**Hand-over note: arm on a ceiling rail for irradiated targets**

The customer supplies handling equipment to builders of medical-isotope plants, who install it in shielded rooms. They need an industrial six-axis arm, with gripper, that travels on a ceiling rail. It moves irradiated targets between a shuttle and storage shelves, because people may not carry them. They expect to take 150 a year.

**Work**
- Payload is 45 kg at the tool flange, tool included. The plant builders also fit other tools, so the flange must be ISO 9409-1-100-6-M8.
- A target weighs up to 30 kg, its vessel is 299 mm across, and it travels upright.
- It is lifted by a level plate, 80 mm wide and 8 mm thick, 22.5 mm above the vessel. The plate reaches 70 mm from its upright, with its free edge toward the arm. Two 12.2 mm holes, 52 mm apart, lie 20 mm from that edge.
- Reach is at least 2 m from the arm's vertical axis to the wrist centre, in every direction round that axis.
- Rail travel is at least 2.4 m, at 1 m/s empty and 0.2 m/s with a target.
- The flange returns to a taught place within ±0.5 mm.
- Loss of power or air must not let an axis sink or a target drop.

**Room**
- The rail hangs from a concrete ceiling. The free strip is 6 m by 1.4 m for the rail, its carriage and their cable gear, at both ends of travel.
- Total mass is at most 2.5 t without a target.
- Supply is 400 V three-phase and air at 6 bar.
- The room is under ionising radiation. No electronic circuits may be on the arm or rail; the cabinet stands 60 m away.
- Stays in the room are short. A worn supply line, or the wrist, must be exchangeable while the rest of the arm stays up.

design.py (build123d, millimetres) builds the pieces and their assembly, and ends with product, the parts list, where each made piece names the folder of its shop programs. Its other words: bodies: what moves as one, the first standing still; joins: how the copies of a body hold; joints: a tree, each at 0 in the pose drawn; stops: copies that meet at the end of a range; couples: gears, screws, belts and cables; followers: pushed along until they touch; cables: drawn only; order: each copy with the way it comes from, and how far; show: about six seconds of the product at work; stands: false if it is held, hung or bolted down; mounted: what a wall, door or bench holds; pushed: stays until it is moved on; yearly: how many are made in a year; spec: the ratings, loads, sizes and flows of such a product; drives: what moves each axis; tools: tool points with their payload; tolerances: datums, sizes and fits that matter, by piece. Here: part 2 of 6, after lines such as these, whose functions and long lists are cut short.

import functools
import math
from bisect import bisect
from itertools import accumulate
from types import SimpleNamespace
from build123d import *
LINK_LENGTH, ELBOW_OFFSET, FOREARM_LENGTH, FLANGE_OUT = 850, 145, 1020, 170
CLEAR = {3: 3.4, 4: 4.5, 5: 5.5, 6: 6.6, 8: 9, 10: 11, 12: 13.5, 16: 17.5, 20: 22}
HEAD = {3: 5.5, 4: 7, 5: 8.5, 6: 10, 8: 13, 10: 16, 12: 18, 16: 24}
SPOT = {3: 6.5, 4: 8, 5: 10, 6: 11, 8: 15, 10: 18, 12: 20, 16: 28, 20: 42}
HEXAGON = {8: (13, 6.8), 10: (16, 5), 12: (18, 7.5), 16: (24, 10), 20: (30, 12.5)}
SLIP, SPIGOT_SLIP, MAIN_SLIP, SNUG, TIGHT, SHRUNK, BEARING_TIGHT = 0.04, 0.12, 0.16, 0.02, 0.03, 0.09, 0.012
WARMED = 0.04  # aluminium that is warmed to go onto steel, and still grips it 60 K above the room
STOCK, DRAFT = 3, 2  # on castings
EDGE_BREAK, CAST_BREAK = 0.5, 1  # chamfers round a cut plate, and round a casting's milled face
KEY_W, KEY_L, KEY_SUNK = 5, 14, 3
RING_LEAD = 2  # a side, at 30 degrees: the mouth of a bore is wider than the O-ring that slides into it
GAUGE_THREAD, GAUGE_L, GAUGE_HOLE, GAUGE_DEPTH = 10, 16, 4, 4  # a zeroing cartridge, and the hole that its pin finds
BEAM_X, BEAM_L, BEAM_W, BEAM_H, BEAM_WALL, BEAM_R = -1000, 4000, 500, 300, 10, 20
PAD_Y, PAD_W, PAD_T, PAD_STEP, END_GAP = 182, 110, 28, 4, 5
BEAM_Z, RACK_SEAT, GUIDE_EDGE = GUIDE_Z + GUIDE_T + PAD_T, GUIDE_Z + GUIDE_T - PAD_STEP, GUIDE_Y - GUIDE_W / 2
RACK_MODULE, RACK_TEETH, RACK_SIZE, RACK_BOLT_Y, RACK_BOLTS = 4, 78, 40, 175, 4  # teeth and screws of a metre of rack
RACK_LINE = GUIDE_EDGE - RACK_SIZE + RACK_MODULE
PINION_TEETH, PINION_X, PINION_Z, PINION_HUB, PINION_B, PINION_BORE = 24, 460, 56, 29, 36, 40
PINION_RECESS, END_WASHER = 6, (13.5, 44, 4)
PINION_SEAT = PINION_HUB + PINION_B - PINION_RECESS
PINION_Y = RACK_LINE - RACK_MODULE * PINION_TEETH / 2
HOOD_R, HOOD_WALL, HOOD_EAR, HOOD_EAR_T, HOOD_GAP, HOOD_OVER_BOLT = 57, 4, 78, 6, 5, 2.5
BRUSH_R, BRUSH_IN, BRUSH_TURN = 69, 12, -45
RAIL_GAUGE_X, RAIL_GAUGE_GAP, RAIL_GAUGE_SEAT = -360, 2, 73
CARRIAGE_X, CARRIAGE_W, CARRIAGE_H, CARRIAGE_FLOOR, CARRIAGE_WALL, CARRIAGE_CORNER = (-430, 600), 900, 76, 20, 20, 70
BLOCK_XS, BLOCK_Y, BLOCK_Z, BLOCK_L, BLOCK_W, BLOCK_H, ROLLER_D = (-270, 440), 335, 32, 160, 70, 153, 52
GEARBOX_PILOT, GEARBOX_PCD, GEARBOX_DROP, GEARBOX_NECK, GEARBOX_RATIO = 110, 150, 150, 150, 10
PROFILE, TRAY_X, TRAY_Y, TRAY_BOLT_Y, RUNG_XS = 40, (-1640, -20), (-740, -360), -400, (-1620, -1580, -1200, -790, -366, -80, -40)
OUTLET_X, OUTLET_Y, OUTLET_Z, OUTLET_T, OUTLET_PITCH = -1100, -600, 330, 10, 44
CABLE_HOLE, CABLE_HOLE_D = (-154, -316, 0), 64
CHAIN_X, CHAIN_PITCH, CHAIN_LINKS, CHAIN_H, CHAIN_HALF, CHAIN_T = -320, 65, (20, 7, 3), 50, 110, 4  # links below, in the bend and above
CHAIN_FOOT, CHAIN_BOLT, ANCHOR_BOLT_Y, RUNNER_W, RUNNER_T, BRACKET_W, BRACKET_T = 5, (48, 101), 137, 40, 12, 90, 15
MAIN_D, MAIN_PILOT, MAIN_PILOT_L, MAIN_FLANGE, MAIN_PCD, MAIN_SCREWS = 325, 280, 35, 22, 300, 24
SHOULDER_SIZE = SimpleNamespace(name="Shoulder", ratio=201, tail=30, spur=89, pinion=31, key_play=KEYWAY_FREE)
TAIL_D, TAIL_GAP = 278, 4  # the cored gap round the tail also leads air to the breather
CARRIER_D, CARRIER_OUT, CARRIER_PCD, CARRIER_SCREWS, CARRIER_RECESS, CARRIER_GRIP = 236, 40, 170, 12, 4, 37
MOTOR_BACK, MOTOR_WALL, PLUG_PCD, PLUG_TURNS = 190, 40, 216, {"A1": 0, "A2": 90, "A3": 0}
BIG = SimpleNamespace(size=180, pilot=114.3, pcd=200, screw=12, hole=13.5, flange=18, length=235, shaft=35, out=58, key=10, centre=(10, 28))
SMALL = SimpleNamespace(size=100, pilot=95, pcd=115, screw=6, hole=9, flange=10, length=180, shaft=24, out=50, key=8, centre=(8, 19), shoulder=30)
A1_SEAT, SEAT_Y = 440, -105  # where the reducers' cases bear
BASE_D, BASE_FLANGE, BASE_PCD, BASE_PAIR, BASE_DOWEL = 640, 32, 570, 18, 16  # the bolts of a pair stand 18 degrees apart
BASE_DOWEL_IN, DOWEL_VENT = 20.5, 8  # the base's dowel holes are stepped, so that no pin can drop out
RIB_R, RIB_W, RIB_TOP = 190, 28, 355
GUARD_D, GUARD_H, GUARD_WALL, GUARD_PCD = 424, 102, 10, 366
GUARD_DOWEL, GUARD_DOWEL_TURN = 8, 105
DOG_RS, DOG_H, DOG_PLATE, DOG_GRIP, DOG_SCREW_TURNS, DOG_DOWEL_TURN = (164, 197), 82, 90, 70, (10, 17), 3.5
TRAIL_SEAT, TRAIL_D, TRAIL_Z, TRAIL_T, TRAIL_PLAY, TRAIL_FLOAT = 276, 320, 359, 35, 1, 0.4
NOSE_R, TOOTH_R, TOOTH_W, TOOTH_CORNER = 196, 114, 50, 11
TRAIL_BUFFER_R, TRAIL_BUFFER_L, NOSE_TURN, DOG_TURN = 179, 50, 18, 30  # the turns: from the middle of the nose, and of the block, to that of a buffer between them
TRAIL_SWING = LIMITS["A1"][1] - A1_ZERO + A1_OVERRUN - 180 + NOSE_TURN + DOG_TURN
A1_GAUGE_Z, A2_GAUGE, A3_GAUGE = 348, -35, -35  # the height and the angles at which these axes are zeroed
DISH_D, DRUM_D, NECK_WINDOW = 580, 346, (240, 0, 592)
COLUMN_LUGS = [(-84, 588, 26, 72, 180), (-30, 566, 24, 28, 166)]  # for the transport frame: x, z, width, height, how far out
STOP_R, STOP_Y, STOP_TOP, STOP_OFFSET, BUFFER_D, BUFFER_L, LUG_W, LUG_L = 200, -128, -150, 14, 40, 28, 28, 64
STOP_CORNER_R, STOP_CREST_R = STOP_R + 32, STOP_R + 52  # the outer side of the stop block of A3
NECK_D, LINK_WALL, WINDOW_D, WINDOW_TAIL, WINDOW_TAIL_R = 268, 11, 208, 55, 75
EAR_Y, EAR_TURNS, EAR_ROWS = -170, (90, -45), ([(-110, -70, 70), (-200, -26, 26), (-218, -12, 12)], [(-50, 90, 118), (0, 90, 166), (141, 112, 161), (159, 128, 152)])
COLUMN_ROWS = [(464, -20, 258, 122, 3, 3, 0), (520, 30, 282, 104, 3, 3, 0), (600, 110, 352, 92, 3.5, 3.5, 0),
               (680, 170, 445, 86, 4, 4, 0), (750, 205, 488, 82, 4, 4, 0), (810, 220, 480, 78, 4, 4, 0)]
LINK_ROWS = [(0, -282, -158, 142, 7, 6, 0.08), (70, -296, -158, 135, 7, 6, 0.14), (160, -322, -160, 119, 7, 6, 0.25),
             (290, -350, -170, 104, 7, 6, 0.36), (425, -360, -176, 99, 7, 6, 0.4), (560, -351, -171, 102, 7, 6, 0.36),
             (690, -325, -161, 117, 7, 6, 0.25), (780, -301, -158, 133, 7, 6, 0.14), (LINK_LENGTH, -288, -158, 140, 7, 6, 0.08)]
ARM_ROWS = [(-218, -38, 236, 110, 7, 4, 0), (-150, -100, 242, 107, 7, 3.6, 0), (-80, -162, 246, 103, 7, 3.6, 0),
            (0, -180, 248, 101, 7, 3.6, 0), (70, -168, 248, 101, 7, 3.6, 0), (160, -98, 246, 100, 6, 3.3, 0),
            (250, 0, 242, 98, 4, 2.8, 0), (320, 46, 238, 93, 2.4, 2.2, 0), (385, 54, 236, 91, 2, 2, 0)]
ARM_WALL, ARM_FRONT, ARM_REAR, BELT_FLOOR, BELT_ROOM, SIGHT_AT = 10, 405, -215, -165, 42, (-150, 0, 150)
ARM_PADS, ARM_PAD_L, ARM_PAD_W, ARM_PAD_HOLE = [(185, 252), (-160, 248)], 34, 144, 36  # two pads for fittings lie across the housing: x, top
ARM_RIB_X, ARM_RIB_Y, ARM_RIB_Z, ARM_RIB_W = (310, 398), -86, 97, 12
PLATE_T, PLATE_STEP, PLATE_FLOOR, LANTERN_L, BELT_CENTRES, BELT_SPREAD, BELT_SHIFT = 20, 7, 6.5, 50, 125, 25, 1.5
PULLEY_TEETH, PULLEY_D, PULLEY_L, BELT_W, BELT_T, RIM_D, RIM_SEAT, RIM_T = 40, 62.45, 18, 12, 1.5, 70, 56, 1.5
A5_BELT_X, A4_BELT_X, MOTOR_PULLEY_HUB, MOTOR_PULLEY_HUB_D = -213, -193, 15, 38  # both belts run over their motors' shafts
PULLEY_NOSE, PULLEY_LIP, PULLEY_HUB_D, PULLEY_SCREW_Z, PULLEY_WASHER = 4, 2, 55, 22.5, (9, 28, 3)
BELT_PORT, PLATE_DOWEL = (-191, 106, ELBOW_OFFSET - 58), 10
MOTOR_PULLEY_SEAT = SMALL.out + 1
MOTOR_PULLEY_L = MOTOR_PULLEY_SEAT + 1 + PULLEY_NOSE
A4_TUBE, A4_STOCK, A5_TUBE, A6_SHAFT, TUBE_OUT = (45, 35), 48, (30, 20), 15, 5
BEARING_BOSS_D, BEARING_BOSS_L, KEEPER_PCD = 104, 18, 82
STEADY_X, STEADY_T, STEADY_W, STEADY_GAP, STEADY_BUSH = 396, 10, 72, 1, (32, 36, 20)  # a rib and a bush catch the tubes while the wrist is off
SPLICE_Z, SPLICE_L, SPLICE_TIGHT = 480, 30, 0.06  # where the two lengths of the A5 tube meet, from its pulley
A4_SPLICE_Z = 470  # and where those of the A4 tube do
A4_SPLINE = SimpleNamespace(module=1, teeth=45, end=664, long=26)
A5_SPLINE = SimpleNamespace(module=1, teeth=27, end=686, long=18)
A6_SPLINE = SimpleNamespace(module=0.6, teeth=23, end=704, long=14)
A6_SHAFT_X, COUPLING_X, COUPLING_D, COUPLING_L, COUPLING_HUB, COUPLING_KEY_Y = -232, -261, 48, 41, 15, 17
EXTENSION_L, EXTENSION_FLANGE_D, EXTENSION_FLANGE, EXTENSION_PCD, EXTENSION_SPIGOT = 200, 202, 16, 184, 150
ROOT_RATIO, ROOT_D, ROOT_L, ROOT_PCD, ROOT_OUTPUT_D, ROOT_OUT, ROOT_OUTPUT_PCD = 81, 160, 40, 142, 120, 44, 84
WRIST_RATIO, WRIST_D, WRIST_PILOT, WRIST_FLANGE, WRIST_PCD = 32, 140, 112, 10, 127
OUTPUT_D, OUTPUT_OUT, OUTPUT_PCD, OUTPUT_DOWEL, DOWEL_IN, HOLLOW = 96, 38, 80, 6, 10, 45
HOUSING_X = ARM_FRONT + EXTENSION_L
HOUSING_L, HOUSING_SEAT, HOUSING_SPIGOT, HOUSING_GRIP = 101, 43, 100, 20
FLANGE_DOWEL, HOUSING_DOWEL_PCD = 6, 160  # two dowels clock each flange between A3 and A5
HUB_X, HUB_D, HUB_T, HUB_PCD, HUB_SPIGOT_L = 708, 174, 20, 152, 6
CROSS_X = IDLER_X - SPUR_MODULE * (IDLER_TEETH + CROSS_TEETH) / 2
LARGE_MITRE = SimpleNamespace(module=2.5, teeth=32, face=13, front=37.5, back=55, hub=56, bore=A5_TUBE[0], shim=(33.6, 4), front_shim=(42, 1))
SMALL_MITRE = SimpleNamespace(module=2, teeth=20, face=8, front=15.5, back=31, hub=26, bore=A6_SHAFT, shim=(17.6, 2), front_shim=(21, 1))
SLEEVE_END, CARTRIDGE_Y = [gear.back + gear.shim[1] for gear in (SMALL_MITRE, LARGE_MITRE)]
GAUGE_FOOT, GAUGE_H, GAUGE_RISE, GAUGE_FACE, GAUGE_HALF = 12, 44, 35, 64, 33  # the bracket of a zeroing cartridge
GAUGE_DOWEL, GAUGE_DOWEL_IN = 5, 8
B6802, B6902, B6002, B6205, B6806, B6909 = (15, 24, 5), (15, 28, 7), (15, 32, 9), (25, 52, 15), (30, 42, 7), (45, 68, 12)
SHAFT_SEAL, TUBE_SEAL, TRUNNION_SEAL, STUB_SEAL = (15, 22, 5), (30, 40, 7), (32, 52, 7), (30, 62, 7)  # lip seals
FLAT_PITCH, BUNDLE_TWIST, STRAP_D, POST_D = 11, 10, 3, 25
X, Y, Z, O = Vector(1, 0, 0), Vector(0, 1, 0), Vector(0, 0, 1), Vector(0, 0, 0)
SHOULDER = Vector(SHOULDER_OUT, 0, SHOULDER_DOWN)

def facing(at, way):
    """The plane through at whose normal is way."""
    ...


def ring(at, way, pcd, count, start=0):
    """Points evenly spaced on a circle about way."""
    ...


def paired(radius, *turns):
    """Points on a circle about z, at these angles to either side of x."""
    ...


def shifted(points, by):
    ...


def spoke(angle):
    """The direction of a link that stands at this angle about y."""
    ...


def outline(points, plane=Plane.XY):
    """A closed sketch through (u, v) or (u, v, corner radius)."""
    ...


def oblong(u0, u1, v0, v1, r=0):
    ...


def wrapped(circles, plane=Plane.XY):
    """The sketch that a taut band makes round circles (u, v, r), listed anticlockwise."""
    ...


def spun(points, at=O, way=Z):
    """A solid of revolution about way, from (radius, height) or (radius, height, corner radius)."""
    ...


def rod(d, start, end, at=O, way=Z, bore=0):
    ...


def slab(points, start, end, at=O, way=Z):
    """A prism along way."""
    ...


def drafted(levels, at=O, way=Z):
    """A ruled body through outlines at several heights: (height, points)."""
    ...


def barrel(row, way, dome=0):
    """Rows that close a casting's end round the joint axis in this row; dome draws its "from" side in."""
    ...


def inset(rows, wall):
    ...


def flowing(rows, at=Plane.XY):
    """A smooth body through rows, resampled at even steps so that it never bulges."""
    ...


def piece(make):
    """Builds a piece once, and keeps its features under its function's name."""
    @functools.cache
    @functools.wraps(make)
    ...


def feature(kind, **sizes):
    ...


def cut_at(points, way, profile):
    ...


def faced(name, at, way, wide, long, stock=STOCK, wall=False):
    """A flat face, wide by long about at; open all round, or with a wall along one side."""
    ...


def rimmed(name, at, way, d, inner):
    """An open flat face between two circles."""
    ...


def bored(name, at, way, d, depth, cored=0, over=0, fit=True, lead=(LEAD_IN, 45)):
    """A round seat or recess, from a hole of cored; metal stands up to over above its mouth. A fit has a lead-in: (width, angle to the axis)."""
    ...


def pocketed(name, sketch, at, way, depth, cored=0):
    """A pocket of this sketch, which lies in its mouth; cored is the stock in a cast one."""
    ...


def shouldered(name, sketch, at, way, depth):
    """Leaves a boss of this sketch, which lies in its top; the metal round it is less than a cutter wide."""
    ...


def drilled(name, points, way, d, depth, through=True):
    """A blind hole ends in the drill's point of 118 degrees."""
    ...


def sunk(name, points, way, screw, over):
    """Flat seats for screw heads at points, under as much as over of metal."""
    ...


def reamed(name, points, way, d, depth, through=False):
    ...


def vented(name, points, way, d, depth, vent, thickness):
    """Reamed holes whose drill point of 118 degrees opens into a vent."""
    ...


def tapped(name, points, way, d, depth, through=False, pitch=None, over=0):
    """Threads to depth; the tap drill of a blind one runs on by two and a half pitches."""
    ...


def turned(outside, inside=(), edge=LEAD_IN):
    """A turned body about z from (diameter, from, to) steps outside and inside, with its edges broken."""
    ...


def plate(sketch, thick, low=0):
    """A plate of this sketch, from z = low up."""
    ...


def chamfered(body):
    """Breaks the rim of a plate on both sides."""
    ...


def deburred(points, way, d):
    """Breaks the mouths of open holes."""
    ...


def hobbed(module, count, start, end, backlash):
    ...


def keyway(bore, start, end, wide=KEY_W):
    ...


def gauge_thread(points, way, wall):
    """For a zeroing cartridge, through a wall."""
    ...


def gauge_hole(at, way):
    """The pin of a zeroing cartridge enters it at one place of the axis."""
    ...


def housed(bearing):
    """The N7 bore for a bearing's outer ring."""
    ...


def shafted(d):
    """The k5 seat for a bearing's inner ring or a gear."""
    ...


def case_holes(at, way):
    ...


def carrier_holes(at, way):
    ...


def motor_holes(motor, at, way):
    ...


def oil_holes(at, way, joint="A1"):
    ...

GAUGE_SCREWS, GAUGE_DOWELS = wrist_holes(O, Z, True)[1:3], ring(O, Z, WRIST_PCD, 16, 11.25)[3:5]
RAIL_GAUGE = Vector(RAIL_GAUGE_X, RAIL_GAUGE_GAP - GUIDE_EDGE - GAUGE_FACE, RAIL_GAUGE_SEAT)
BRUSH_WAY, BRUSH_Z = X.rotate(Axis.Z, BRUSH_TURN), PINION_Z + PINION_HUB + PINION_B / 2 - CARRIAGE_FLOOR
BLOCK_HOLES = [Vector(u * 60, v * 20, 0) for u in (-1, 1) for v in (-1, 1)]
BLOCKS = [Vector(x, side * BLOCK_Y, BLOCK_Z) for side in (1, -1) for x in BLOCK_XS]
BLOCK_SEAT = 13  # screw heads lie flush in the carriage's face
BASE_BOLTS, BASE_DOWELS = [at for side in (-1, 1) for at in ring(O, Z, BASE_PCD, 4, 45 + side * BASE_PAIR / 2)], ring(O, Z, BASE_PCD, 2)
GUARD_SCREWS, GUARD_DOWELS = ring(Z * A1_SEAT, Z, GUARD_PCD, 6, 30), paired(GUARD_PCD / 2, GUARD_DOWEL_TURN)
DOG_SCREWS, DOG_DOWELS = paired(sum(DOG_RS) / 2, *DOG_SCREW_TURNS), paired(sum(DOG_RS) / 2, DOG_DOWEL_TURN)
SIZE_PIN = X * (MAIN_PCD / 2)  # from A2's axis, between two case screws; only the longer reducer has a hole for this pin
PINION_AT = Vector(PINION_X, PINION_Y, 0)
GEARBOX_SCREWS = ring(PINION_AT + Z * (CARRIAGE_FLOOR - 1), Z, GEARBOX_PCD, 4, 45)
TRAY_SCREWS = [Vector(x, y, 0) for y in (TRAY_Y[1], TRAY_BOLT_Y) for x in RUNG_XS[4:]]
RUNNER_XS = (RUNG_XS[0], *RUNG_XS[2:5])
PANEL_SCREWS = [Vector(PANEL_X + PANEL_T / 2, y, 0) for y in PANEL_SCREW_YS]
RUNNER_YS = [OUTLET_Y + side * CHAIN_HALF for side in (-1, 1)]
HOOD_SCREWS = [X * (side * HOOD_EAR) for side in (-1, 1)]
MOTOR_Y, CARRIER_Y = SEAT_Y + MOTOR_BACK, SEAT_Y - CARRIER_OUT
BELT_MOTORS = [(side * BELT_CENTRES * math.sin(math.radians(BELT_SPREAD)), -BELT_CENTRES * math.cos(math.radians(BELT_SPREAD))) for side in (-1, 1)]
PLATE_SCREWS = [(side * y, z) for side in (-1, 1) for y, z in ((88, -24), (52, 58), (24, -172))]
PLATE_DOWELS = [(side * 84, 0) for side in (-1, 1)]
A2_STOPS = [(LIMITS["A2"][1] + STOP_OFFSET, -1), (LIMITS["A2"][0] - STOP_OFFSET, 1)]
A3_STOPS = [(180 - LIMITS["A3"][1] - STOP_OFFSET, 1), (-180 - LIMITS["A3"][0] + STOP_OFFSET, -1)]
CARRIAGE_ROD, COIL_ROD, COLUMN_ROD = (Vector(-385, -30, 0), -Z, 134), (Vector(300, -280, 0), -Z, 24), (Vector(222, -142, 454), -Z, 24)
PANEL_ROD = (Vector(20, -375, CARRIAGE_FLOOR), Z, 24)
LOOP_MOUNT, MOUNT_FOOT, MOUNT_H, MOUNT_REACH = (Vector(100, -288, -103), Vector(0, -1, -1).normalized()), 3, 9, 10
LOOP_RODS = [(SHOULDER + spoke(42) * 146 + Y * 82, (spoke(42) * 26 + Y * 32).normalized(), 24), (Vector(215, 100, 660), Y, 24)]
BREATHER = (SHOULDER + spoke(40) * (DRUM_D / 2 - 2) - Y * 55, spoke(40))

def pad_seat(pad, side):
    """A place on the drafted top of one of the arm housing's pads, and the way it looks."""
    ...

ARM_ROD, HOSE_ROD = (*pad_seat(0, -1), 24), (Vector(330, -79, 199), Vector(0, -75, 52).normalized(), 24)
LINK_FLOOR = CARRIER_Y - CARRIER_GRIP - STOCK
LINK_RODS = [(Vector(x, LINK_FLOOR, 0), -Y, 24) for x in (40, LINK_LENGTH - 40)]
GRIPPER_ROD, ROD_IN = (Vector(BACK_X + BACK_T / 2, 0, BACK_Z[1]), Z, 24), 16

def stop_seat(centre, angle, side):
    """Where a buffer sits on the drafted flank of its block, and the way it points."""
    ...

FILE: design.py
@piece
def make_chain_bracket():
    """Holds the fixed end of the drag chain out from the beam."""
    half, tip, root = BRACKET_W / 2, -ANCHOR_BOLT_Y - 18, -BEAM_W / 2 - OUTLET_Y
    with BuildPart() as p:
        plate(outline([(-half, tip, 12), (half, tip, 12), (half, root), (-half, root)]), BRACKET_T)
        chamfered(p)
        tapped("chain screws", [Vector(0, side * ANCHOR_BOLT_Y, BRACKET_T) for side in (-1, 1)], Z, 8, BRACKET_T, through=True)
    return p.part


@piece
def make_chain_runner():
    """One band of the drag chain lies on it; either thread at its end takes the chain's foot."""
    foot = CHAIN_X + CHAIN_BOLT[0]
    with BuildPart() as p:
        plate(outline(oblong(TRAY_X[0], foot + 20, -RUNNER_W / 2, RUNNER_W / 2, 6)), RUNNER_T)
        chamfered(p)
        threads = [(x, 0) for x in RUNNER_XS] + [(foot, side * (CHAIN_HALF - CHAIN_BOLT[1])) for side in (-1, 1)]
        tapped("screws", [Vector(x, y, RUNNER_T) for x, y in threads], Z, 8, RUNNER_T, through=True)
    return p.part


def carriage_edge(inset_by):
    (a, b), half, c = CARRIAGE_X, CARRIAGE_W / 2 - inset_by, CARRIAGE_CORNER - 0.6 * inset_by
    a, b = a + inset_by, b - inset_by
    return [(u, v, 24) for u, v in ((a + c, -half), (b - c, -half), (b, c - half), (b, half - c), (b - c, half), (a + c, half), (a, half - c), (a, c - half))]


def gauge_pad(grow):
    """The seat of a gauge bracket, about the bracket's origin."""
    return oblong(-GAUGE_HALF - grow, GAUGE_HALF + grow, GAUGE_FACE - 17 - grow, GAUGE_FACE + GAUGE_L + grow, 6 + grow)


@functools.cache
def carriage_casting():
    lean = lambda h: h * math.tan(math.radians(DRAFT))
    rise, rib_top, sunk_to = CARRIAGE_H - CARRIAGE_FLOOR, 44, CARRIAGE_FLOOR - 2
    with BuildPart() as p:
        add(drafted([(-STOCK, carriage_edge(0)), (CARRIAGE_H, carriage_edge(lean(CARRIAGE_H)))]))
        add(drafted([(CARRIAGE_FLOOR, carriage_edge(CARRIAGE_WALL + lean(rise))), (CARRIAGE_H, carriage_edge(CARRIAGE_WALL))]), mode=Mode.SUBTRACT)
        # a ring rib takes the base's bolts, and cross ribs lead them to the rim
        r = BASE_PCD / 2
        add(spun([(r - 24, sunk_to), (r + 24, sunk_to), (r + 22, 46, 5), (r - 22, 46, 5)]))
        for x in (-110, 110):
            add(slab([(-10, sunk_to), (10, sunk_to), (8, rib_top, 5), (-8, rib_top, 5)], 8 - CARRIAGE_W / 2, CARRIAGE_W / 2 - 8, X * x, -Y))
        for at in BLOCKS:
            add(drafted([(h, oblong(-BLOCK_L / 2 - e, BLOCK_L / 2 + e, -BLOCK_W / 2 - e, BLOCK_W / 2 + e, 10)) for h, e in ((sunk_to, 2), (BLOCK_Z + STOCK, 0))], (at.X, at.Y, 0)))
        add(drafted([(h, gauge_pad(e)) for h, e in ((sunk_to, 2), (CARRIAGE_H, 0))], (RAIL_GAUGE.X, RAIL_GAUGE.Y, 0)))
        fillet(p.edges().filter_by(Plane.XY).filter_by_position(Axis.Z, CARRIAGE_FLOOR - 0.01, CARRIAGE_FLOOR + 0.01), 4)
    return p.part


@piece
def make_carriage():
    middle = sum(CARRIAGE_X) / 2
    with BuildPart() as p:
        add(carriage_casting())
        faced("robot face", X * middle, -Z, CARRIAGE_X[1] - CARRIAGE_X[0] + 10, CARRIAGE_W + 10)
        feature("edge", wire=outline(carriage_edge(0)).wire(), way=-Z, size=CAST_BREAK)
        add(slab(carriage_edge(-STOCK), 0, 2 * CAST_BREAK) - drafted([(0, carriage_edge(CAST_BREAK)), (2 * CAST_BREAK, carriage_edge(-CAST_BREAK))]), mode=Mode.SUBTRACT)
        for at in BLOCKS:
            pocketed("seat of a roller block", outline(oblong(-BLOCK_L / 2 - 6, BLOCK_L / 2 + 6, -BLOCK_W / 2 - 6, BLOCK_W / 2 + 6, 12), facing(at + Z * STOCK, Z)), at + Z * STOCK, Z, STOCK)
        skin = RAIL_GAUGE + Z * (CARRIAGE_H - RAIL_GAUGE_SEAT)
        pocketed("seat of the gauge bracket", outline(gauge_pad(6), facing(skin, Z)), skin, Z, CARRIAGE_H - RAIL_GAUGE_SEAT)
        tapped("gauge bracket", shifted(GAUGE_SCREWS, RAIL_GAUGE), Z, 6, 10)
        reamed("gauge bracket", shifted(GAUGE_DOWELS, RAIL_GAUGE), Z, GAUGE_DOWEL, WRIST_FLANGE + GAUGE_DOWEL_IN)
        bored("gearbox pilot", PINION_AT, -Z, GEARBOX_PILOT, CARRIAGE_FLOOR + 2)
        holes = [Vector(at.X, at.Y, 0) + h for at in BLOCKS for h in BLOCK_HOLES]
        drilled("block screws", holes, -Z, CLEAR[12], BLOCK_Z)
        sunk("block screws", shifted(holes, Z * BLOCK_SEAT), -Z, 12, BLOCK_SEAT)
        deburred(holes, -Z, SPOT[12])
        drilled("gearbox screws", [Vector(h.X, h.Y, 0) for h in GEARBOX_SCREWS], -Z, CLEAR[12], CARRIAGE_FLOOR)
        sunk("gearbox screws", GEARBOX_SCREWS, Z, 12, 3)
        tapped("base bolts", BASE_BOLTS, -Z, 20, 46, through=True)
        reamed("base dowels", BASE_DOWELS, -Z, BASE_DOWEL, 20)
        tapped("tray screws", TRAY_SCREWS, -Z, 8, CARRIAGE_FLOOR, through=True)
        tapped("clamp rods", [CARRIAGE_ROD[0], COIL_ROD[0], PANEL_ROD[0] - Z * CARRIAGE_FLOOR], -Z, 10, CARRIAGE_FLOOR, through=True)
        tapped("panel screws", PANEL_SCREWS, -Z, 6, 14)
        bored("way for the harness", CABLE_HOLE, -Z, CABLE_HOLE_D, CARRIAGE_FLOOR + 2)
        tapped("hood screws", shifted(HOOD_SCREWS, PINION_AT + Z * CARRIAGE_FLOOR), Z, 6, 13)
    return p.part


@piece
def make_pinion_hood():
    """Stands on the carriage's floor, and shuts the pinion in up to the rack and the guide pad."""
    pad, reach = RACK_SEAT - CARRIAGE_FLOOR, HOOD_R + 2 * HOOD_WALL
    top = PINION_Z + PINION_SEAT + END_WASHER[2] + HEXAGON[12][1] + HOOD_OVER_BOLT + HOOD_WALL - CARRIAGE_FLOOR
    with BuildPart() as p:
        add([rod(2 * (HOOD_R + HOOD_WALL), 0, top), slab(oblong(-HOOD_EAR - 10, HOOD_EAR + 10, -12, 12, 6), 0, HOOD_EAR_T)])
        add(rod(20, HOOD_R - 2, BRUSH_R, Z * BRUSH_Z, BRUSH_WAY))
        add(rod(2 * HOOD_R, 0, top - HOOD_WALL), mode=Mode.SUBTRACT)
        for y, z in ((RACK_LINE - RACK_MODULE, pad - RACK_SIZE), (PAD_Y - PAD_W / 2, pad)):
            add(slab(oblong(-reach, reach, y - HOOD_GAP - PINION_Y, reach), z - HOOD_GAP, top), mode=Mode.SUBTRACT)
        holes_in(HOOD_SCREWS, -Z, CLEAR[6], HOOD_EAR_T)
        holes_in([Z * BRUSH_Z + BRUSH_WAY * BRUSH_R], BRUSH_WAY, 9, BRUSH_IN + 0.5)  # the grease brush forms its own thread
    return p.part


@piece
def make_gauge_bracket():
    """Holds the zeroing cartridge of A6 or of the rail. Its foot fits round the A6 reducer, whose axis is z."""
    back, top, tower = GAUGE_FACE + GAUGE_L, Plane.XY.offset(GAUGE_H), 11
    with BuildPart() as p:
        with BuildSketch() as foot:
            add(outline(oblong(-GAUGE_HALF, GAUGE_HALF, GAUGE_FACE - 14, back, 3)))
            Circle(WRIST_PILOT / 2 + 1, mode=Mode.SUBTRACT)
        plate(foot.sketch, GAUGE_H)
        for side in (-1, 1):
            pocketed("beside the post", outline(oblong(*sorted((side * tower, side * 44)), 36, back + 12, 11), top), top.origin, Z, GAUGE_H - GAUGE_FOOT)
        pocketed("before the post", outline(oblong(-30, 30, GAUGE_FACE - 24, GAUGE_FACE, 11), top), top.origin, Z, GAUGE_H - GAUGE_FOOT)
        sunk("room for a case screw", [Y * (WRIST_PCD / 2) + Z * 7], -Z, 6, 7)
        reamed("dowels", GAUGE_DOWELS, -Z, GAUGE_DOWEL + SNUG, GAUGE_DOWEL_IN)
        drilled("screws", GAUGE_SCREWS, -Z, CLEAR[6], GAUGE_FOOT)
        gauge_thread([Vector(0, back, GAUGE_RISE)], Y, GAUGE_L)
    return p.part


POST_L = CARRIAGE_ROD[2] - 12 - HEXAGON[10][1]


@piece
def make_clamp_post():
    """The long clamp rod draws it onto the carriage, and it takes the bending."""
    with BuildPart() as p:
        add(rod(POST_D, 0, POST_L, bore=CLEAR[10]))
    return p.part


@piece
def make_pinion():
    top = PINION_HUB + PINION_B
    with BuildPart() as p:
        turned([(64, 0, PINION_HUB), (RACK_MODULE * (PINION_TEETH + 2), PINION_HUB, top)], [(PINION_BORE, 0, PINION_SEAT), (END_WASHER[1] + 6, PINION_SEAT, top)])
        keyway(PINION_BORE, 0, top, 12)
        hobbed(RACK_MODULE, PINION_TEETH, PINION_HUB, top, 0.25)
    return p.part


def tray_section():
    """A 40 x 40 aluminium profile with a slot in each face."""
    a = PROFILE / 2
    side = [(a, 2 - a), (a, -4), (a - 4, -4), (a - 4, -9), (a - 6, -9), (a - 11, -4), (a - 11, 4), (a - 6, 9), (a - 4, 9), (a - 4, 4), (a, 4), (a, a - 2)]
    return [q for turn in (lambda u, v: (u, v), lambda u, v: (-v, u), lambda u, v: (-u, -v), lambda u, v: (v, -u)) for q in (turn(*s) for s in side)]


@piece
def make_tray_side():
    with BuildPart() as p:
        add(slab(tray_section(), *TRAY_X, O, X))
        drilled("rung bolts", [Vector(x, 0, PROFILE / 2) for x in RUNG_XS], Z, CLEAR[8], PROFILE)
    return p.part


RUNG_ENDS = (TRAY_Y[0] - PROFILE / 2, TRAY_Y[1] + PROFILE / 2)


@piece
def make_tray_rung():
    with BuildPart() as p:
        add(slab(tray_section(), *RUNG_ENDS, O, X))
        drilled("bolts", [Vector(y, 0, PROFILE / 2) for y in (*TRAY_Y, TRAY_BOLT_Y, *RUNNER_YS)], Z, CLEAR[8], PROFILE)
    return p.part


# ================================================================ base, column, link arm
BASE_TOP = A1_SEAT - CARRIER_OUT
BASE_ROOF = TRAIL_Z - 20
BASE_VENT, VENT_WAY, VENT_L = Vector(0, -152, TRAIL_Z - 14), -Y.rotate(Axis.X, 18), 145  # it rises from under the trailing ring


@functools.cache
def base_casting():
    """The outer body and its core."""
    r, top = BASE_D / 2, BASE_TOP + CARRIER_RECESS + STOCK
    with BuildPart() as p:
        revolve(outline([(0, top), (150, top, 2), (160, 190, 190), (252, 62, 30), (256, BASE_FLANGE + 2, 6), (r - 2, BASE_FLANGE + 2, 6), (r, -STOCK), (0, -STOCK)], Plane.XZ), Axis.Z)
        add(drafted([(z, oblong(136, RIB_R + e, -RIB_W / 2 - e, RIB_W / 2 + e, 6)) for z, e in ((100, 7), (RIB_TOP, 0))]))
    return p.part, [spun([(0, -70), (222, -70), (228, -STOCK), (224, 58, 30), (138, 182, 200), (129, BASE_ROOF, 20), (0, BASE_ROOF)])]


TRAIL_SCREWS = [(Z * (TRAIL_Z + TRAIL_T + TRAIL_FLOAT + HEAD[5] / 2) + way * (TRAIL_SEAT / 2), way) for way in (*paired(1, 80), -X)]
TRAIL_BUFFERS = [(Vector(TRAIL_BUFFER_R, -side * TRAIL_BUFFER_L / 2, TRAIL_T / 2).rotate(Axis.Z, side * NOSE_TURN), (Y * side).rotate(Axis.Z, side * NOSE_TURN)) for side in (-1, 1)]


def stop_sector(inner, outer, turn):
    """Part of a ring about +x, whose ends stand square to buffers that lie turn degrees to either side."""
    apex = TRAIL_BUFFER_L / 2 / math.sin(math.radians(turn))
    with BuildSketch(mode=Mode.PRIVATE) as sketch:
        Circle(outer)
        Circle(inner, mode=Mode.SUBTRACT)
        add(outline([(apex, 0), *[(apex + at.X, at.Y) for at in paired(2 * outer, turn)]]), mode=Mode.INTERSECT)
    return sketch.sketch


def rounded(sketch, r):
    return sketch.face().fillet_2d(r, sketch.vertices())


def trail_seat(plane):
    """The trailing ring's seat, with the notch in which its tooth swings."""
    floor, out = TOOTH_R - 2 * TRAIL_PLAY, TRAIL_D / 2
    with BuildSketch(mode=Mode.PRIVATE) as notch:
        add(outline([(0, 0), *[(2 * out, side * 2 * out * math.tan(math.radians(TRAIL_SWING))) for side in (-1, 1)]]))
        Circle(floor, mode=Mode.SUBTRACT)
        add([Rot(0, 0, side * TRAIL_SWING) * outline(oblong(floor, out, -TOOTH_W / 2, TOOTH_W / 2, TOOTH_CORNER)) for side in (-1, 1)])
    with BuildSketch(plane, mode=Mode.PRIVATE) as sketch:
        Circle(TRAIL_SEAT / 2)
        add(notch.sketch, mode=Mode.SUBTRACT)
    return sketch.sketch


@piece
def make_trailing_ring():
    """Lets A1 turn 188 degrees each way before a buffer on its nose gives. Ring and block bear the drive's peak torque;
    a buffer takes an overrun at a third of full speed, and after a harder one both buffer and ring are renewed."""
    with BuildPart() as p:
        with BuildSketch() as sheet:
            Circle(TRAIL_D / 2)
            add(stop_sector(TRAIL_SEAT / 2, NOSE_R, NOSE_TURN))
            fillet([v for v in sheet.vertices() if v.X > 0], 1.5)
            Circle(TRAIL_SEAT / 2 + TRAIL_PLAY, mode=Mode.SUBTRACT)
            add(outline([(TOOTH_R, -TOOTH_W / 2, TOOTH_CORNER), (TRAIL_D / 2 - 10, -TOOTH_W / 2), (TRAIL_D / 2 - 10, TOOTH_W / 2), (TOOTH_R, TOOTH_W / 2, TOOTH_CORNER)]))
            fillet([sheet.vertices().sort_by_distance((TRAIL_SEAT / 2, side * TOOTH_W / 2, 0))[0] for side in (-1, 1)], 1.6)
        plate(sheet.sketch, TRAIL_T)
        for at, way in TRAIL_BUFFERS:
            tapped("buffer", [at], way, 8, 15)
    return p.part

@piece
def make_stop_block():
    """z = 0 bears on the column. Its dowels take the blow, and its screws the tilt."""
    inner, outer = DOG_RS
    with BuildPart() as p:
        plate(rounded(stop_sector(inner, outer, DOG_TURN), 2), DOG_PLATE, DOG_H - DOG_PLATE)
        faced("seat", X * (outer - 24), -Z, 56, 160, stock=DOG_PLATE - DOG_H)
        drilled("screws", DOG_SCREWS, -Z, CLEAR[12], DOG_GRIP)
        sunk("screws", shifted(DOG_SCREWS, Z * DOG_GRIP), Z, 12, DOG_H - DOG_GRIP)
        reamed("dowels", DOG_DOWELS, -Z, BASE_DOWEL + SNUG, 21)
    return p.part


@piece
def make_base():
    outer, cores = base_casting()
    with BuildPart() as p:
        add(outer)
        add(cores, mode=Mode.SUBTRACT)
        rimmed("mounting face", O, -Z, BASE_D + 10, 450)
        rimmed("top", Z * (BASE_TOP + CARRIER_RECESS), Z, 310, 0)
        bored("carrier pilot", Z * (BASE_TOP + CARRIER_RECESS), Z, CARRIER_D, CARRIER_RECESS)
        top = BASE_TOP + CARRIER_RECESS
        shouldered("seat of the trailing ring", trail_seat(Plane.XY.offset(top)), Z * top, Z, top - TRAIL_Z)
        for at, way in TRAIL_SCREWS:
            tapped("screw over the trailing ring", [at], way, 5, 10)
        gauge_hole(Vector(RIB_R + 0.5, 0, A1_GAUGE_Z), X)
        tapped("fittings", [X.rotate(Axis.Z, turn) * (BASE_D / 2 - 18) + Z * (BASE_FLANGE + 2) for turn in (152, 160, 168)], Z, 8, 16)
        drilled("carrier screws", carrier_holes(Z * BASE_TOP, Z), Z, CLEAR[16], CARRIER_GRIP)
        sunk("carrier screws", carrier_holes(Z * (BASE_TOP - CARRIER_GRIP), Z), -Z, 16, BASE_TOP - CARRIER_GRIP - BASE_ROOF + 2)
        drilled("bolts", BASE_BOLTS, -Z, CLEAR[20], BASE_FLANGE + 2)
        sunk("bolts", shifted(BASE_BOLTS, Z * BASE_FLANGE), Z, 20, 4)
        vented("dowels", BASE_DOWELS, -Z, BASE_DOWEL, BASE_DOWEL_IN, DOWEL_VENT, BASE_FLANGE + 3)
        # A1 hangs with its oil plugs below, so its air leaves through the carrier's bore and this way
        bend = BASE_VENT - VENT_WAY * VENT_L
        drilled("vent", [Vector(0, bend.Y, BASE_TOP)], Z, 10.5, 20, through=False)
        tapped("vent plug", [BASE_VENT], VENT_WAY, 12, 14, pitch=1.5, over=3)
        drilled("vent", [BASE_VENT], VENT_WAY, 10.5, VENT_L, through=False)
    return p.part


@functools.cache
def guard_casting():
    r, inner = GUARD_D / 2, MAIN_D / 2 + 4
    with BuildPart() as p:
        revolve(outline([(inner, -STOCK), (r, -STOCK), (r - 3, GUARD_H, 3), (r - GUARD_WALL, GUARD_H, 3), (r - GUARD_WALL - 3, 13, 4), (inner + 1, 13, 2)], Plane.XZ), Axis.Z)
    return p.part


GUARD_GAUGE = Vector(2.5 - GUARD_D / 2, 0, A1_SEAT - A1_GAUGE_Z)


@piece
def make_guard_ring():
    holes = ring(O, Z, GUARD_PCD, 6, 30)
    with BuildPart() as p:
        add(guard_casting())
        rimmed("joint face", O, -Z, GUARD_D + 12, MAIN_D)
        drilled("screws", holes, -Z, CLEAR[8], 13)
        sunk("screws", shifted(holes, Z * 11), Z, 8, 4)
        reamed("dowels", GUARD_DOWELS, -Z, GUARD_DOWEL + SNUG, 13, through=True)
        pocketed("way for the stop block", rounded(stop_sector(DOG_RS[0] - 10, DOG_RS[1] + 2, DOG_TURN + 2.5), 11), O, -Z, 18)
        gauge_thread([GUARD_GAUGE], -X, GUARD_WALL)
    return p.part


def chamber(at, way, radius, far=None, tail=0):
    """The core of a main joint's oil chamber: at is the reducer's seat, and way points from there to the motor.
    Where the reducer has a tail, the pilot bore runs out into a relief round it."""
    mouth, wall, relief, step = MAIN_PILOT / 2 - STOCK, MOTOR_BACK - MOTOR_WALL, TAIL_D / 2 + TAIL_GAP, MAIN_PILOT_L + tail + TAIL_GAP
    behind = [(mouth, MAIN_PILOT_L), (relief, MAIN_PILOT_L, 2), (relief, step, 3)] if tail else [(mouth, step)]
    return spun([(0, -60), (mouth, -60), *behind, (radius, step), (far or radius, wall, 10), (50, wall),
                 (50, MOTOR_BACK + 70), (0, MOTOR_BACK + 70)], at, way)


def main_joint(name, at, way):
    """Pilots, threads and oil holes for a main reducer at at and its motor further along way."""
    back, skin, half = at + way * MOTOR_BACK, at + way * (MOTOR_BACK + STOCK), BIG.size / 2 + 2
    pocketed(name + " motor seat", outline(oblong(-half, half, -half, half, 12), facing(skin, way)), skin, way, STOCK)
    bored(name + " reducer pilot", at, -way, MAIN_PILOT, MAIN_PILOT_L + 2, cored=MAIN_PILOT - 2 * STOCK, lead=(RING_LEAD, 30))
    tapped(name + " case screws", case_holes(at, way), -way, 10, 22)
    bored(name + " motor pilot", back, way, BIG.pilot, 8, cored=100)
    tapped(name + " motor screws", motor_holes(BIG, back, way), way, 12, 25)
    tapped(name + " oil plugs", oil_holes(skin, way, name), way, 12, 14, pitch=1.5)
    drilled(name + " oil ways", oil_holes(skin, way, name), way, 10.5, MOTOR_WALL + 12)


def case_room(centre):
    """Keeps the stop blocks clear of the reducer's case and of the cutter that faces its seat."""
    return spun([(0, STOCK - SEAT_Y), (DRUM_D / 2 - 1, STOCK - SEAT_Y), (DRUM_D / 2 + 1, 10 - STOP_TOP), (0, 10 - STOP_TOP)], centre, -Y)


def stop_block(centre, angle, side, wide):
    """A drafted block whose flank carries a buffer."""
    slope = math.tan(math.radians(DRAFT))
    plane = Plane(centre, x_dir=spoke(angle), z_dir=-Y)
    flank = plane.y_dir.dot(spoke(angle + 90 * side))
    wires = []
    for y, e in ((16, -8), (0, -STOP_Y * slope), (STOP_TOP, (STOP_TOP - STOP_Y) * slope)):
        v0, v1 = sorted((flank * e, -flank * (wide + e)))
        wires.append(outline(oblong(150 - e, STOP_R + 30 + e, v0, v1, 8), plane.offset(-y)).wire())
    return Solid.make_loft(wires, ruled=True)


@functools.cache
def column_casting():
    """The outer body and its cores."""
    r, drum, top = DISH_D / 2, DRUM_D / 2, A1_SEAT + MOTOR_BACK + STOCK
    with BuildPart() as p:
        revolve(outline([(0, A1_SEAT - STOCK), (GUARD_D / 2, A1_SEAT - STOCK), (GUARD_D / 2, 454), (r, 454, 5), (r, 472, 5),
                         (212, 472), (168, 484, 40), (146, 570, 100), (136, top), (0, top)], Plane.XZ), Axis.Z)
        add(spun([(0, SEAT_Y - STOCK), (drum - 7, SEAT_Y - STOCK), (drum - 6.5, SEAT_Y + 14), (drum - 3, SEAT_Y + 17), (drum, 0), (drum - 4, 62, 45), (drum - 36, MOTOR_Y + STOCK), (0, MOTOR_Y + STOCK)], SHOULDER, Y))
        add(flowing(COLUMN_ROWS, Plane(O, x_dir=Z, z_dir=Y)))
        for angle, side in A2_STOPS:
            add(stop_block(SHOULDER, angle, side, 40))
        for x, z, wide, high, out in COLUMN_LUGS:
            add(drafted([(y, oblong(x - wide / 2 - e, x + wide / 2 + e, z - high / 2 - e, z + high / 2 + e, 8)) for y, e in ((90, 3), (out, 0))], O, -Y))
        add(case_room(SHOULDER), mode=Mode.SUBTRACT)
        add([spun([(0, -deep), (15, -deep), (10, 0), (0, 0)], at, way) for (at, way, _), deep in zip(LOOP_RODS, (5, 26))])
        add(slab(oblong(-60, 60, -120, 100), drum - 5.5, drum + 1, SHOULDER), mode=Mode.SUBTRACT)  # a flat to stand on while it is milled
    with BuildPart() as neck:
        add(flowing(inset(COLUMN_ROWS, 18), Plane(O, x_dir=Z, z_dir=Y)))
        add(slab([(x, z, 12) for x, z in ((100, 482), (290, 482), (376, 646), (294, 660), (228, 712), (190, 700), (100, 560))], -130, 130, O, -Y), mode=Mode.INTERSECT)
        add(spun([(0, 440), (152, 440), (142, 650), (0, 650)]), mode=Mode.SUBTRACT)
        add(rod(60, -150, 150, NECK_WINDOW, Y))
    return p.part, [chamber(Z * A1_SEAT, Z, 130, 118), chamber(SHOULDER + Y * SEAT_Y, Y, 132, 136, SHOULDER_SIZE.tail), neck.part]


@piece
def make_column():
    outer, cores = column_casting()
    with BuildPart() as p:
        add(outer)
        add(cores, mode=Mode.SUBTRACT)
        rimmed("seat of A1 reducer and guard ring", Z * A1_SEAT, -Z, GUARD_D + 8, 274)
        rimmed("A2 reducer seat", SHOULDER + Y * SEAT_Y, -Y, DRUM_D - 6, 270)
        main_joint("A1", Z * A1_SEAT, Z)
        main_joint("A2", SHOULDER + Y * SEAT_Y, Y)
        tapped("guard screws", GUARD_SCREWS, -Z, 8, 16)
        reamed("guard dowels", shifted(GUARD_DOWELS, Z * A1_SEAT), -Z, GUARD_DOWEL, DOWEL_IN)
        reamed("reducer pin", [SHOULDER + Y * SEAT_Y + SIZE_PIN], -Y, GUARD_DOWEL, DOWEL_IN)
        tapped("stop block", shifted(DOG_SCREWS, Z * A1_SEAT), -Z, 12, 23)
        reamed("stop block", shifted(DOG_DOWELS, Z * A1_SEAT), -Z, BASE_DOWEL, 20)
        gauge_hole(SHOULDER + spoke(EAR_TURNS[0] + A2_GAUGE) * STOP_R + Y * STOP_TOP, -Y)
        tapped("transport frame", [Vector(x, -out, z + v) for x, z, _, high, out in COLUMN_LUGS for v in {(high - 28) / 2, (28 - high) / 2}], -Y, 12, 18)
        tapped("clamp rod", [COLUMN_ROD[0]], -Z, 10, 18, through=True)
        for at, way, _ in LOOP_RODS:
            tapped("clamp rod", [at], way, 10, ROD_IN + 2)
        tapped("breather", [BREATHER[0]], BREATHER[1], 12, 14, pitch=1.5, over=2)
        drilled("breather", [BREATHER[0]], BREATHER[1], 10.5, 42)
        for stop in A2_STOPS:
            at, way = stop_seat(SHOULDER, *stop)
            tapped("buffer", [at], way, 8, 15)
    return p.part


LINK_ENDS = (O, X * LINK_LENGTH)
LINK_GAUGES = [end + spoke(turn) * STOP_R + Y * EAR_Y for end, turn in zip(LINK_ENDS, EAR_TURNS)]


def link_body(wall):
    rows = inset(LINK_ROWS, wall)
    return flowing(barrel(rows[0], -1) + rows + barrel(rows[-1], 1))


@functools.cache
def link_casting():
    """The outer body and its core, which leaves by the two windows."""
    lip, floor, slope = CARRIER_Y + CARRIER_RECESS + STOCK, LINK_FLOOR, math.tan(math.radians(DRAFT))
    with BuildPart() as p:
        add(link_body(0))
        for at, inward in zip(LINK_ENDS, (1, -1)):
            add(rod(NECK_D, floor - 16, lip, at, Y))
            # the lug that meets the buffers
            add(drafted([(z, oblong(inward * STOP_R - LUG_L / 2 + e, inward * STOP_R + LUG_L / 2 - e, -176, STOP_Y + 12 - e, 8))
                         for z, e in ((-LUG_W / 2, LUG_W * slope), (0, 0), (LUG_W / 2, LUG_W * slope))], at))
        for at, gauge, rows in zip(LINK_ENDS, LINK_GAUGES, EAR_ROWS):  # each ear passes over a stop block
            add(drafted([(z, oblong(x0, x1, EAR_Y - 2 - e, EAR_Y + GAUGE_L - 1 + e, 4)) for z, x0, x1 in rows for e in [(abs(gauge.Z) - abs(z)) * slope]], at))
        cut_at([LOOP_MOUNT[0]], LOOP_MOUNT[1], [(0, 0), (17, 0), (27, 8), (0, 8)])
    with BuildPart() as core:
        add(link_body(LINK_WALL))
        for at, inward in zip(LINK_ENDS, (1, -1)):
            extrude(wrapped([(0, 0, WINDOW_D / 2), (inward * WINDOW_TAIL, 0, WINDOW_TAIL_R)], facing(at - Y * 230, -Y)), 160, dir=-Y)
            # the joint's floor, and a tongue of it under the lug
            extrude(wrapped([(0, 0, NECK_D / 2 - 8), (inward * STOP_R, 0, 46)], facing(at + Y * floor, Y)), lip - floor, dir=Y, mode=Mode.SUBTRACT)
    return p.part, [core.part]


@piece
def make_link_arm():
    outer, cores = link_casting()
    with BuildPart() as p:
        add(outer)
        add(cores, mode=Mode.SUBTRACT)
        for at, name in zip(LINK_ENDS, ("A2", "A3")):
            rimmed(name + " lip", at + Y * (CARRIER_Y + CARRIER_RECESS), Y, NECK_D + 10, 0)
            bored(name + " carrier pilot", at + Y * (CARRIER_Y + CARRIER_RECESS), Y, CARRIER_D, CARRIER_RECESS)
            drilled(name + " carrier screws", carrier_holes(at + Y * CARRIER_Y, Y), Y, CLEAR[16], CARRIER_GRIP + STOCK)
            sunk(name + " carrier screws", carrier_holes(at + Y * (CARRIER_Y - CARRIER_GRIP), Y), -Y, 16, STOCK + 2)
        sunk("zeroing cartridges", LINK_GAUGES, -Y, GAUGE_THREAD, STOCK + 1)
        gauge_thread(LINK_GAUGES, -Y, GAUGE_L)
        tapped("clamp rods", [at for at, _, _ in LINK_RODS], -Y, 10, ROD_IN + 2)
        tapped("tie mount", [LOOP_MOUNT[0]], LOOP_MOUNT[1], 5, LINK_WALL + 2, through=True)
    return p.part


# ================================================================ forearm
A4_AXIS = Z * ELBOW_OFFSET
KEEPERS = ring(A4_AXIS + X * BELT_FLOOR, X, KEEPER_PCD, 2)


def belt_room(x, way=X):
    return wrapped([(24, ELBOW_OFFSET + 4, BELT_ROOM), (-24, ELBOW_OFFSET + 4, BELT_ROOM), *[(y, ELBOW_OFFSET + z, BELT_ROOM) for y, z in BELT_MOTORS]], facing(X * x, way))


@functools.cache
def arm_casting():
    """The outer body and its cores."""
    r, slope = EXTENSION_FLANGE_D / 2, math.tan(math.radians(DRAFT))
    with BuildPart() as p:
        add(flowing(ARM_ROWS, Plane.XZ))
        add(spun([(0, SEAT_Y - STOCK), (168, SEAT_Y - STOCK), (172, -10), (168, 66, 20), (146, MOTOR_Y + STOCK), (0, MOTOR_Y + STOCK)], O, Y))
        fillet(p.edges(Select.NEW), 3)
        add(spun([(0, ARM_FRONT - 44), (84, ARM_FRONT - 44), (r, ARM_FRONT - 28, 6), (r, ARM_FRONT + STOCK), (0, ARM_FRONT + STOCK)], A4_AXIS, X))
        fillet(p.edges(Select.NEW), 8)
        # pads for fittings and clamp rods, and a rib behind the flange
        for x, top in ARM_PADS:
            add(drafted([(y, oblong(x - ARM_PAD_L / 2 + e, x + ARM_PAD_L / 2 - e, top - 50, top - e, 3)) for y in (-ARM_PAD_W / 2, 0, ARM_PAD_W / 2) for e in [abs(y) * slope]], O, -Y))
        add(drafted([(y, oblong(ARM_RIB_X[0] - e, ARM_RIB_X[1] + e, ARM_RIB_Z - ARM_RIB_W / 2 - e, ARM_RIB_Z + ARM_RIB_W / 2 + e, 5)) for y, e in ((60, 3), (-ARM_RIB_Y, -1))], O, -Y))
        add(spun([(0, -9), (23, -9), (12, 0), (0, 0)], *HOSE_ROD[:2]))
        # one block between the two buffers of A3
        (a, _), (b, _) = A3_STOPS
        corners = lambda e: [(v.X, v.Z, 8) for v in (spoke(a) * (164 - e) + spoke(a + 90) * e, spoke(a) * (STOP_CORNER_R + e) + spoke(a + 90) * e,
                                                     spoke((a + b) / 2) * (STOP_CREST_R + e), spoke(b) * (STOP_CORNER_R + e) + spoke(b - 90) * e,
                                                     spoke(b) * (164 - e) + spoke(b - 90) * e)]
        add(drafted([(-y, corners((y - STOP_Y) * slope)) for y in (0, STOP_TOP)], O, -Y))
        add(spun([(0, 94), (27, 94, 6), (30, 160), (0, 160)], spoke((a + b) / 2) * (STOP_R + 50), -Y), mode=Mode.SUBTRACT)
        add(case_room(O), mode=Mode.SUBTRACT)
        add(spun([(0, MOTOR_Y + STOCK), (128, MOTOR_Y + STOCK), (132, 130), (0, 130)], O, Y), mode=Mode.SUBTRACT)
    with BuildPart() as core:
        add(flowing([(BELT_FLOOR + 10, *inset(ARM_ROWS, ARM_WALL)[1][1:])] + inset(ARM_ROWS[2:], ARM_WALL + 1), Plane.XZ))
        add(spun([(0, -130), (164, -130), (164, -58), (118, -58), (118, 68), (146, 68), (146, 130), (0, 130)], O, Y), mode=Mode.SUBTRACT)
        add(rod(58, 82, 130, SIGHT_AT, -Y), mode=Mode.SUBTRACT)
        add(slab([(-200, -220), (150, -220), (150, 0, 30), (90, 60), (-40, 76), (-200, 76)], -130, 130, O, -Y), mode=Mode.SUBTRACT)
        extrude(wrapped([(v.X, v.Z, 15) for v in (spoke(a - 14) * STOP_R, spoke(b + 14) * STOP_R)], facing(Y * -136, -Y)), 76, dir=Y)
        add(rod(EXTENSION_SPIGOT - 2 * STOCK, ARM_FRONT - 40, ARM_FRONT + 70, A4_AXIS, X))
        add([rod(BEARING_BOSS_D, BELT_FLOOR, BELT_FLOOR + BEARING_BOSS_L, A4_AXIS, X), slab(oblong(-r, r, -STEADY_W / 2, STEADY_W / 2), STEADY_X - STEADY_T, STEADY_X, A4_AXIS, X)], mode=Mode.SUBTRACT)
        add([rod(B6909[1] - 2 * STOCK, BELT_FLOOR - 10, BELT_FLOOR + 30, A4_AXIS, X), rod(A4_STOCK - 4, ARM_FRONT - 40, ARM_FRONT, A4_AXIS, X)])
        extrude(belt_room(BELT_FLOOR - STOCK), 100, dir=-X)
        add([rod(PULLEY_D + 8, BELT_FLOOR - 10, BELT_FLOOR + STOCK, A4_AXIS + Vector(0, y, z), X) for y, z in BELT_MOTORS])
    with BuildPart() as oil:
        add(chamber(Y * SEAT_Y, Y, 109))
        sump = [(0, -30, 125), (-116, 18, 28), (-140, -42, 26)]  # the reducer's pilot bore runs out into it
        extrude(wrapped(sump, facing(Y * (SEAT_Y + MAIN_PILOT_L), -Y)), MOTOR_BACK - MOTOR_WALL - MAIN_PILOT_L + 2, dir=Y)
        add(spun([(0, 30), (24, 30), (24, 78, 10), (0, 78)], (-141, 0, -42), Y))
    return p.part, [core.part, oil.part]


@piece
def make_arm_housing():
    outer, cores = arm_casting()
    rear, front = A4_AXIS + X * ARM_REAR, A4_AXIS + X * ARM_FRONT
    with BuildPart() as p:
        add(outer)
        add(cores, mode=Mode.SUBTRACT)
        rimmed("A3 reducer seat", Y * SEAT_Y, -Y, DRUM_D - 6, 270)
        main_joint("A3", Y * SEAT_Y, Y)
        faced("rear face", (ARM_REAR, 0, 100), -X, 240, 300)
        rimmed("floor of the belt room", A4_AXIS + X * BELT_FLOOR, -X, 2 * BELT_ROOM - 4, 50)
        bored("bearing seat", A4_AXIS + X * BELT_FLOOR, -X, B6909[1], B6909[2], cored=60)  # H7: the shafts come out as one set
        for at in KEEPERS:
            bored("seat of a keeper washer", at, -X, 22, 0, over=STOCK, fit=False)
        tapped("keeper screws", KEEPERS, -X, 6, BEARING_BOSS_L, through=True)
        tapped("motor plate", [rear + Vector(0, y, z) for y, z in PLATE_SCREWS], -X, 8, 18)
        for y, z in PLATE_DOWELS:
            bored("dowel of the motor plate", rear + Vector(0, y, z), -X, PLATE_DOWEL, DOWEL_IN)
        # through this port a hook holds each belt open for its pulley, and a gauge tries its tension
        tapped("belt port", [Vector(BELT_PORT)], Y, 24, 14, pitch=1.5, over=4)
        drilled("belt port", [Vector(BELT_PORT)], Y, 22.5, 40)
        rimmed("front face", front, X, EXTENSION_FLANGE_D + 10, 140)
        bored("extension pilot", front, X, EXTENSION_SPIGOT, 7, cored=EXTENSION_SPIGOT - 2 * STOCK)
        tapped("extension screws", ring(front, X, EXTENSION_PCD, 16, 11.25), X, 8, 17)
        reamed("extension dowels", ring(front, X, EXTENSION_PCD, 2), X, FLANGE_DOWEL, DOWEL_IN)
        bored("steady of the A4 tube", A4_AXIS + X * STEADY_X, X, A4_STOCK + 2 * STEADY_GAP, STEADY_T + 1, cored=A4_STOCK - 4, fit=False)
        sight = Vector(SIGHT_AT) - Y * 98
        bored("seat of the pressure valve", sight, -Y, 52, 0, over=12, fit=False)
        tapped("pressure valve", [sight], -Y, 12, 16, through=True, pitch=1.5)
        for stop in A3_STOPS:
            at, way = stop_seat(O, *stop)
            tapped("buffer", [at], way, 8, 15)
        for at, way, _ in (ARM_ROD, HOSE_ROD):
            tapped("clamp rod", [at], way, 10, ROD_IN + 6, through=True)
        for at, way in (pad_seat(0, 1), pad_seat(1, -1), pad_seat(1, 1)):
            tapped("fittings", [at], way, 8, 9)
        tapped("fittings on the stop block", [spoke(angle) * (STOP_R + 8) + Y * STOP_TOP for angle in (-20, -28)], -Y, 6, 8)
        gauge_hole(spoke(EAR_TURNS[1] - A3_GAUGE) * STOP_R + Y * STOP_TOP, -Y)
    return p.part


A6_MOTOR_X = ARM_REAR - PLATE_T - LANTERN_L
KEY_WAY = Vector(COUPLING_KEY_Y, 76, COUPLING_X + COUPLING_L - COUPLING_HUB / 2 - ARM_REAR + PLATE_T)  # over the screw of the coupling's front hub


@piece
def make_motor_plate():
    """z = 0 is the lantern's face, and the belt motors stand on a step; x and y are the forearm's y and z."""
    centres = [O, *[Vector(y, z, PLATE_STEP) for y, z in BELT_MOTORS]]
    screws = [Vector(y, z, 0) for y, z in PLATE_SCREWS]
    with BuildPart() as p:
        plate(outline([(-106, -184, 24), (106, -184, 24), (106, -10, 60), (62, KEY_WAY.Y, 30), (-62, KEY_WAY.Y, 30), (-106, -10, 60)]), PLATE_T)
        faced("step of the belt motors", (0, -123, PLATE_STEP), -Z, 216, 130, stock=PLATE_STEP, wall=True)
        bored("lantern pilot", O, -Z, SMALL.pilot, 5)
        for y, z in PLATE_DOWELS:
            bored("dowel", Vector(y, z, 0), -Z, PLATE_DOWEL + SLIP, PLATE_T)
        step = facing(Z * PLATE_STEP, -Z)
        for y, z in BELT_MOTORS:
            # a belt is tensioned by shifting its motor along this seat, within the play of its screws
            ends = [step.to_local_coords(Vector(y, z) * (1 + side * BELT_SHIFT / BELT_CENTRES)) for side in (-1, 1)]
            pocketed("long seat of a belt motor", wrapped([(v.X, v.Y, SMALL.pilot / 2) for v in ends], step), step.origin, -Z, 5)
        for at in centres:
            bored("way for the pulley", at + Z * 5, -Z, 76, PLATE_T - at.Z - 5, fit=False)
            tapped("motor screws", motor_holes(SMALL, at, Z), -Z, 6, PLATE_T - at.Z, through=True)
        drilled("screws", screws, -Z, CLEAR[8], PLATE_T)
        sunk("screws", shifted(screws, Z * (PLATE_T - PLATE_FLOOR)), -Z, 8, PLATE_T - PLATE_FLOOR)
        tapped("plug", [KEY_WAY], Y, 8, 10)
        drilled("way for the coupling's key", [KEY_WAY], Y, 6.8, 46)
    return p.part


@piece
def make_lantern():
    """Sets the A6 motor back to make room for its coupling."""
    with BuildPart() as p:
        turned([(SMALL.pcd + 14, 0, LANTERN_L), (SMALL.pilot - SPIGOT_SLIP, LANTERN_L, LANTERN_L + 4)], [(SMALL.pilot, 0, 5), (80, 5, LANTERN_L + 4)])
        drilled("motor screws", motor_holes(SMALL, O, Z), -Z, CLEAR[6], LANTERN_L)
        pocketed("flat beside the belt motors", outline(oblong(-70, 70, -90, -54, 11)), O, -Z, LANTERN_L + 0.5)
    return p.part


def pulley_section():
    """Toothed bar for AT5 belts, as it is sold."""
    tip, root = PULLEY_D / 2, PULLEY_D / 2 - 1.1
    groove = ((tip, -1.85), (root, -1.35), (root, 1.35), (tip, 1.85))
    return [(r * math.cos(t), r * math.sin(t)) for k in range(PULLEY_TEETH) for r, side in groove for t in [math.tau * k / PULLEY_TEETH + side / r]]


def pulley_teeth(start, end):
    add(slab(pulley_section(), start, end), mode=Mode.INTERSECT)


@piece
def make_motor_pulley():
    """Goes onto its shaft warm, and a screw draws it against the shoulder. It serves either belt's plane, and its nose leads it into the belt."""
    with BuildPart() as p:
        turned([(MOTOR_PULLEY_HUB_D, 0, MOTOR_PULLEY_HUB), (PULLEY_D, MOTOR_PULLEY_HUB, MOTOR_PULLEY_L - PULLEY_NOSE), (PULLEY_D - 2 * PULLEY_NOSE, MOTOR_PULLEY_L)],
               [(SMALL.shaft - WARMED, 0, MOTOR_PULLEY_SEAT), (PULLEY_WASHER[1] + 5, MOTOR_PULLEY_SEAT, MOTOR_PULLEY_L)], 0.3)
        keyway(SMALL.shaft, 0, MOTOR_PULLEY_L, SMALL.key)
        pulley_teeth(0, MOTOR_PULLEY_L)
    return p.part


A4_PULLEY_L = BELT_FLOOR - A4_BELT_X
PULLEY_STEPS = [(RIM_SEAT + SHRUNK, 0, RIM_T), (PULLEY_D, RIM_T, PULLEY_L - RIM_T), (RIM_SEAT + SHRUNK, PULLEY_L - RIM_T, PULLEY_L)]


@piece
def make_a4_pulley():
    """Its hub bears on the tube's bearing, and its lip shuts in that of the A5 tube."""
    nose = A4_PULLEY_L - 1.5
    with BuildPart() as p:
        turned([*PULLEY_STEPS, (PULLEY_HUB_D, PULLEY_L + 1, nose), (52, nose, A4_PULLEY_L)], [(B6806[1] - 4, 0, PULLEY_LIP), (A4_TUBE[0] - TIGHT, PULLEY_LIP, A4_PULLEY_L)], 0.3)
        keyway(A4_TUBE[0], 0, A4_PULLEY_L)
        pulley_teeth(0, A4_PULLEY_L)
        tapped("set screw", [Vector(0, PULLEY_HUB_D / 2, PULLEY_SCREW_Z)], Y, 5, (PULLEY_HUB_D - A4_TUBE[0]) / 2 + 0.5, through=True)
    return p.part


@piece
def make_a5_pulley():
    with BuildPart() as p:
        turned(PULLEY_STEPS, [(A5_TUBE[0] - WARMED, 0, PULLEY_L)], 0.3)
        keyway(A5_TUBE[0], 0, PULLEY_L)
        pulley_teeth(0, PULLEY_L)
    return p.part


@piece
def make_pulley_rim():
    with BuildPart() as p:
        turned([(RIM_D, 0, RIM_T)], [(RIM_SEAT, 0, RIM_T)], 0)
    return p.part


A4_SEAT_X = HOUSING_X + HOUSING_SEAT
APEX_X = FOREARM_LENGTH + CROSS_X

HUB_NOSE, HUB_FLOOR = APEX_X - CARTRIDGE_Y - HUB_X, A4_SEAT_X + ROOT_OUT - HUB_X
HUB_BEARING, HUB_SEAL = HUB_FLOOR + 3, HUB_NOSE - B6806[2] - TUBE_SEAL[2]
LARGE_KEY, SMALL_KEY, INPUT_KEY = 46, 24, 20  # middles of keys, from a mitre gear's apex or a wrist reducer's seat
# Along each tube from its pulley's rear face, and along the A6 shaft from its rear end
A5_APEX, A6_APEX = APEX_X - A5_BELT_X, APEX_X - A6_SHAFT_X
A4_TUBE_L, A5_TUBE_L, A6_SHAFT_L = A4_SPLINE.end - A4_BELT_X, A5_SPLINE.end - A5_BELT_X, A6_SPLINE.end - A6_SHAFT_X
A4_SEAT = (shafted(A4_TUBE[0]), PULLEY_LIP, A4_PULLEY_L + B6909[2])
A4_MOUTH = (B6806[1], PULLEY_LIP, PULLEY_LIP + B6806[2])  # H6: the pulley closes it on the bearing
A4_MIDDLE = (housed(B6806), A4_SPLICE_Z - SPLICE_L - B6806[2], A4_SPLICE_Z)
A4_RELIEF_D, A4_RELIEF_L = B6806[1] - 4, 3  # beside a bearing, so that only its outer ring is touched
A4_KEY, A5_KEY = A4_PULLEY_L - KEY_L / 2, PULLEY_L / 2
LARGE_FRONT, SMALL_FRONT = [gear.front - gear.front_shim[1] for gear in (LARGE_MITRE, SMALL_MITRE)]
A5_RINGS = [(30, 0, -1), (30, A4_BELT_X + A4_MOUTH[2] - A5_BELT_X, 1)]
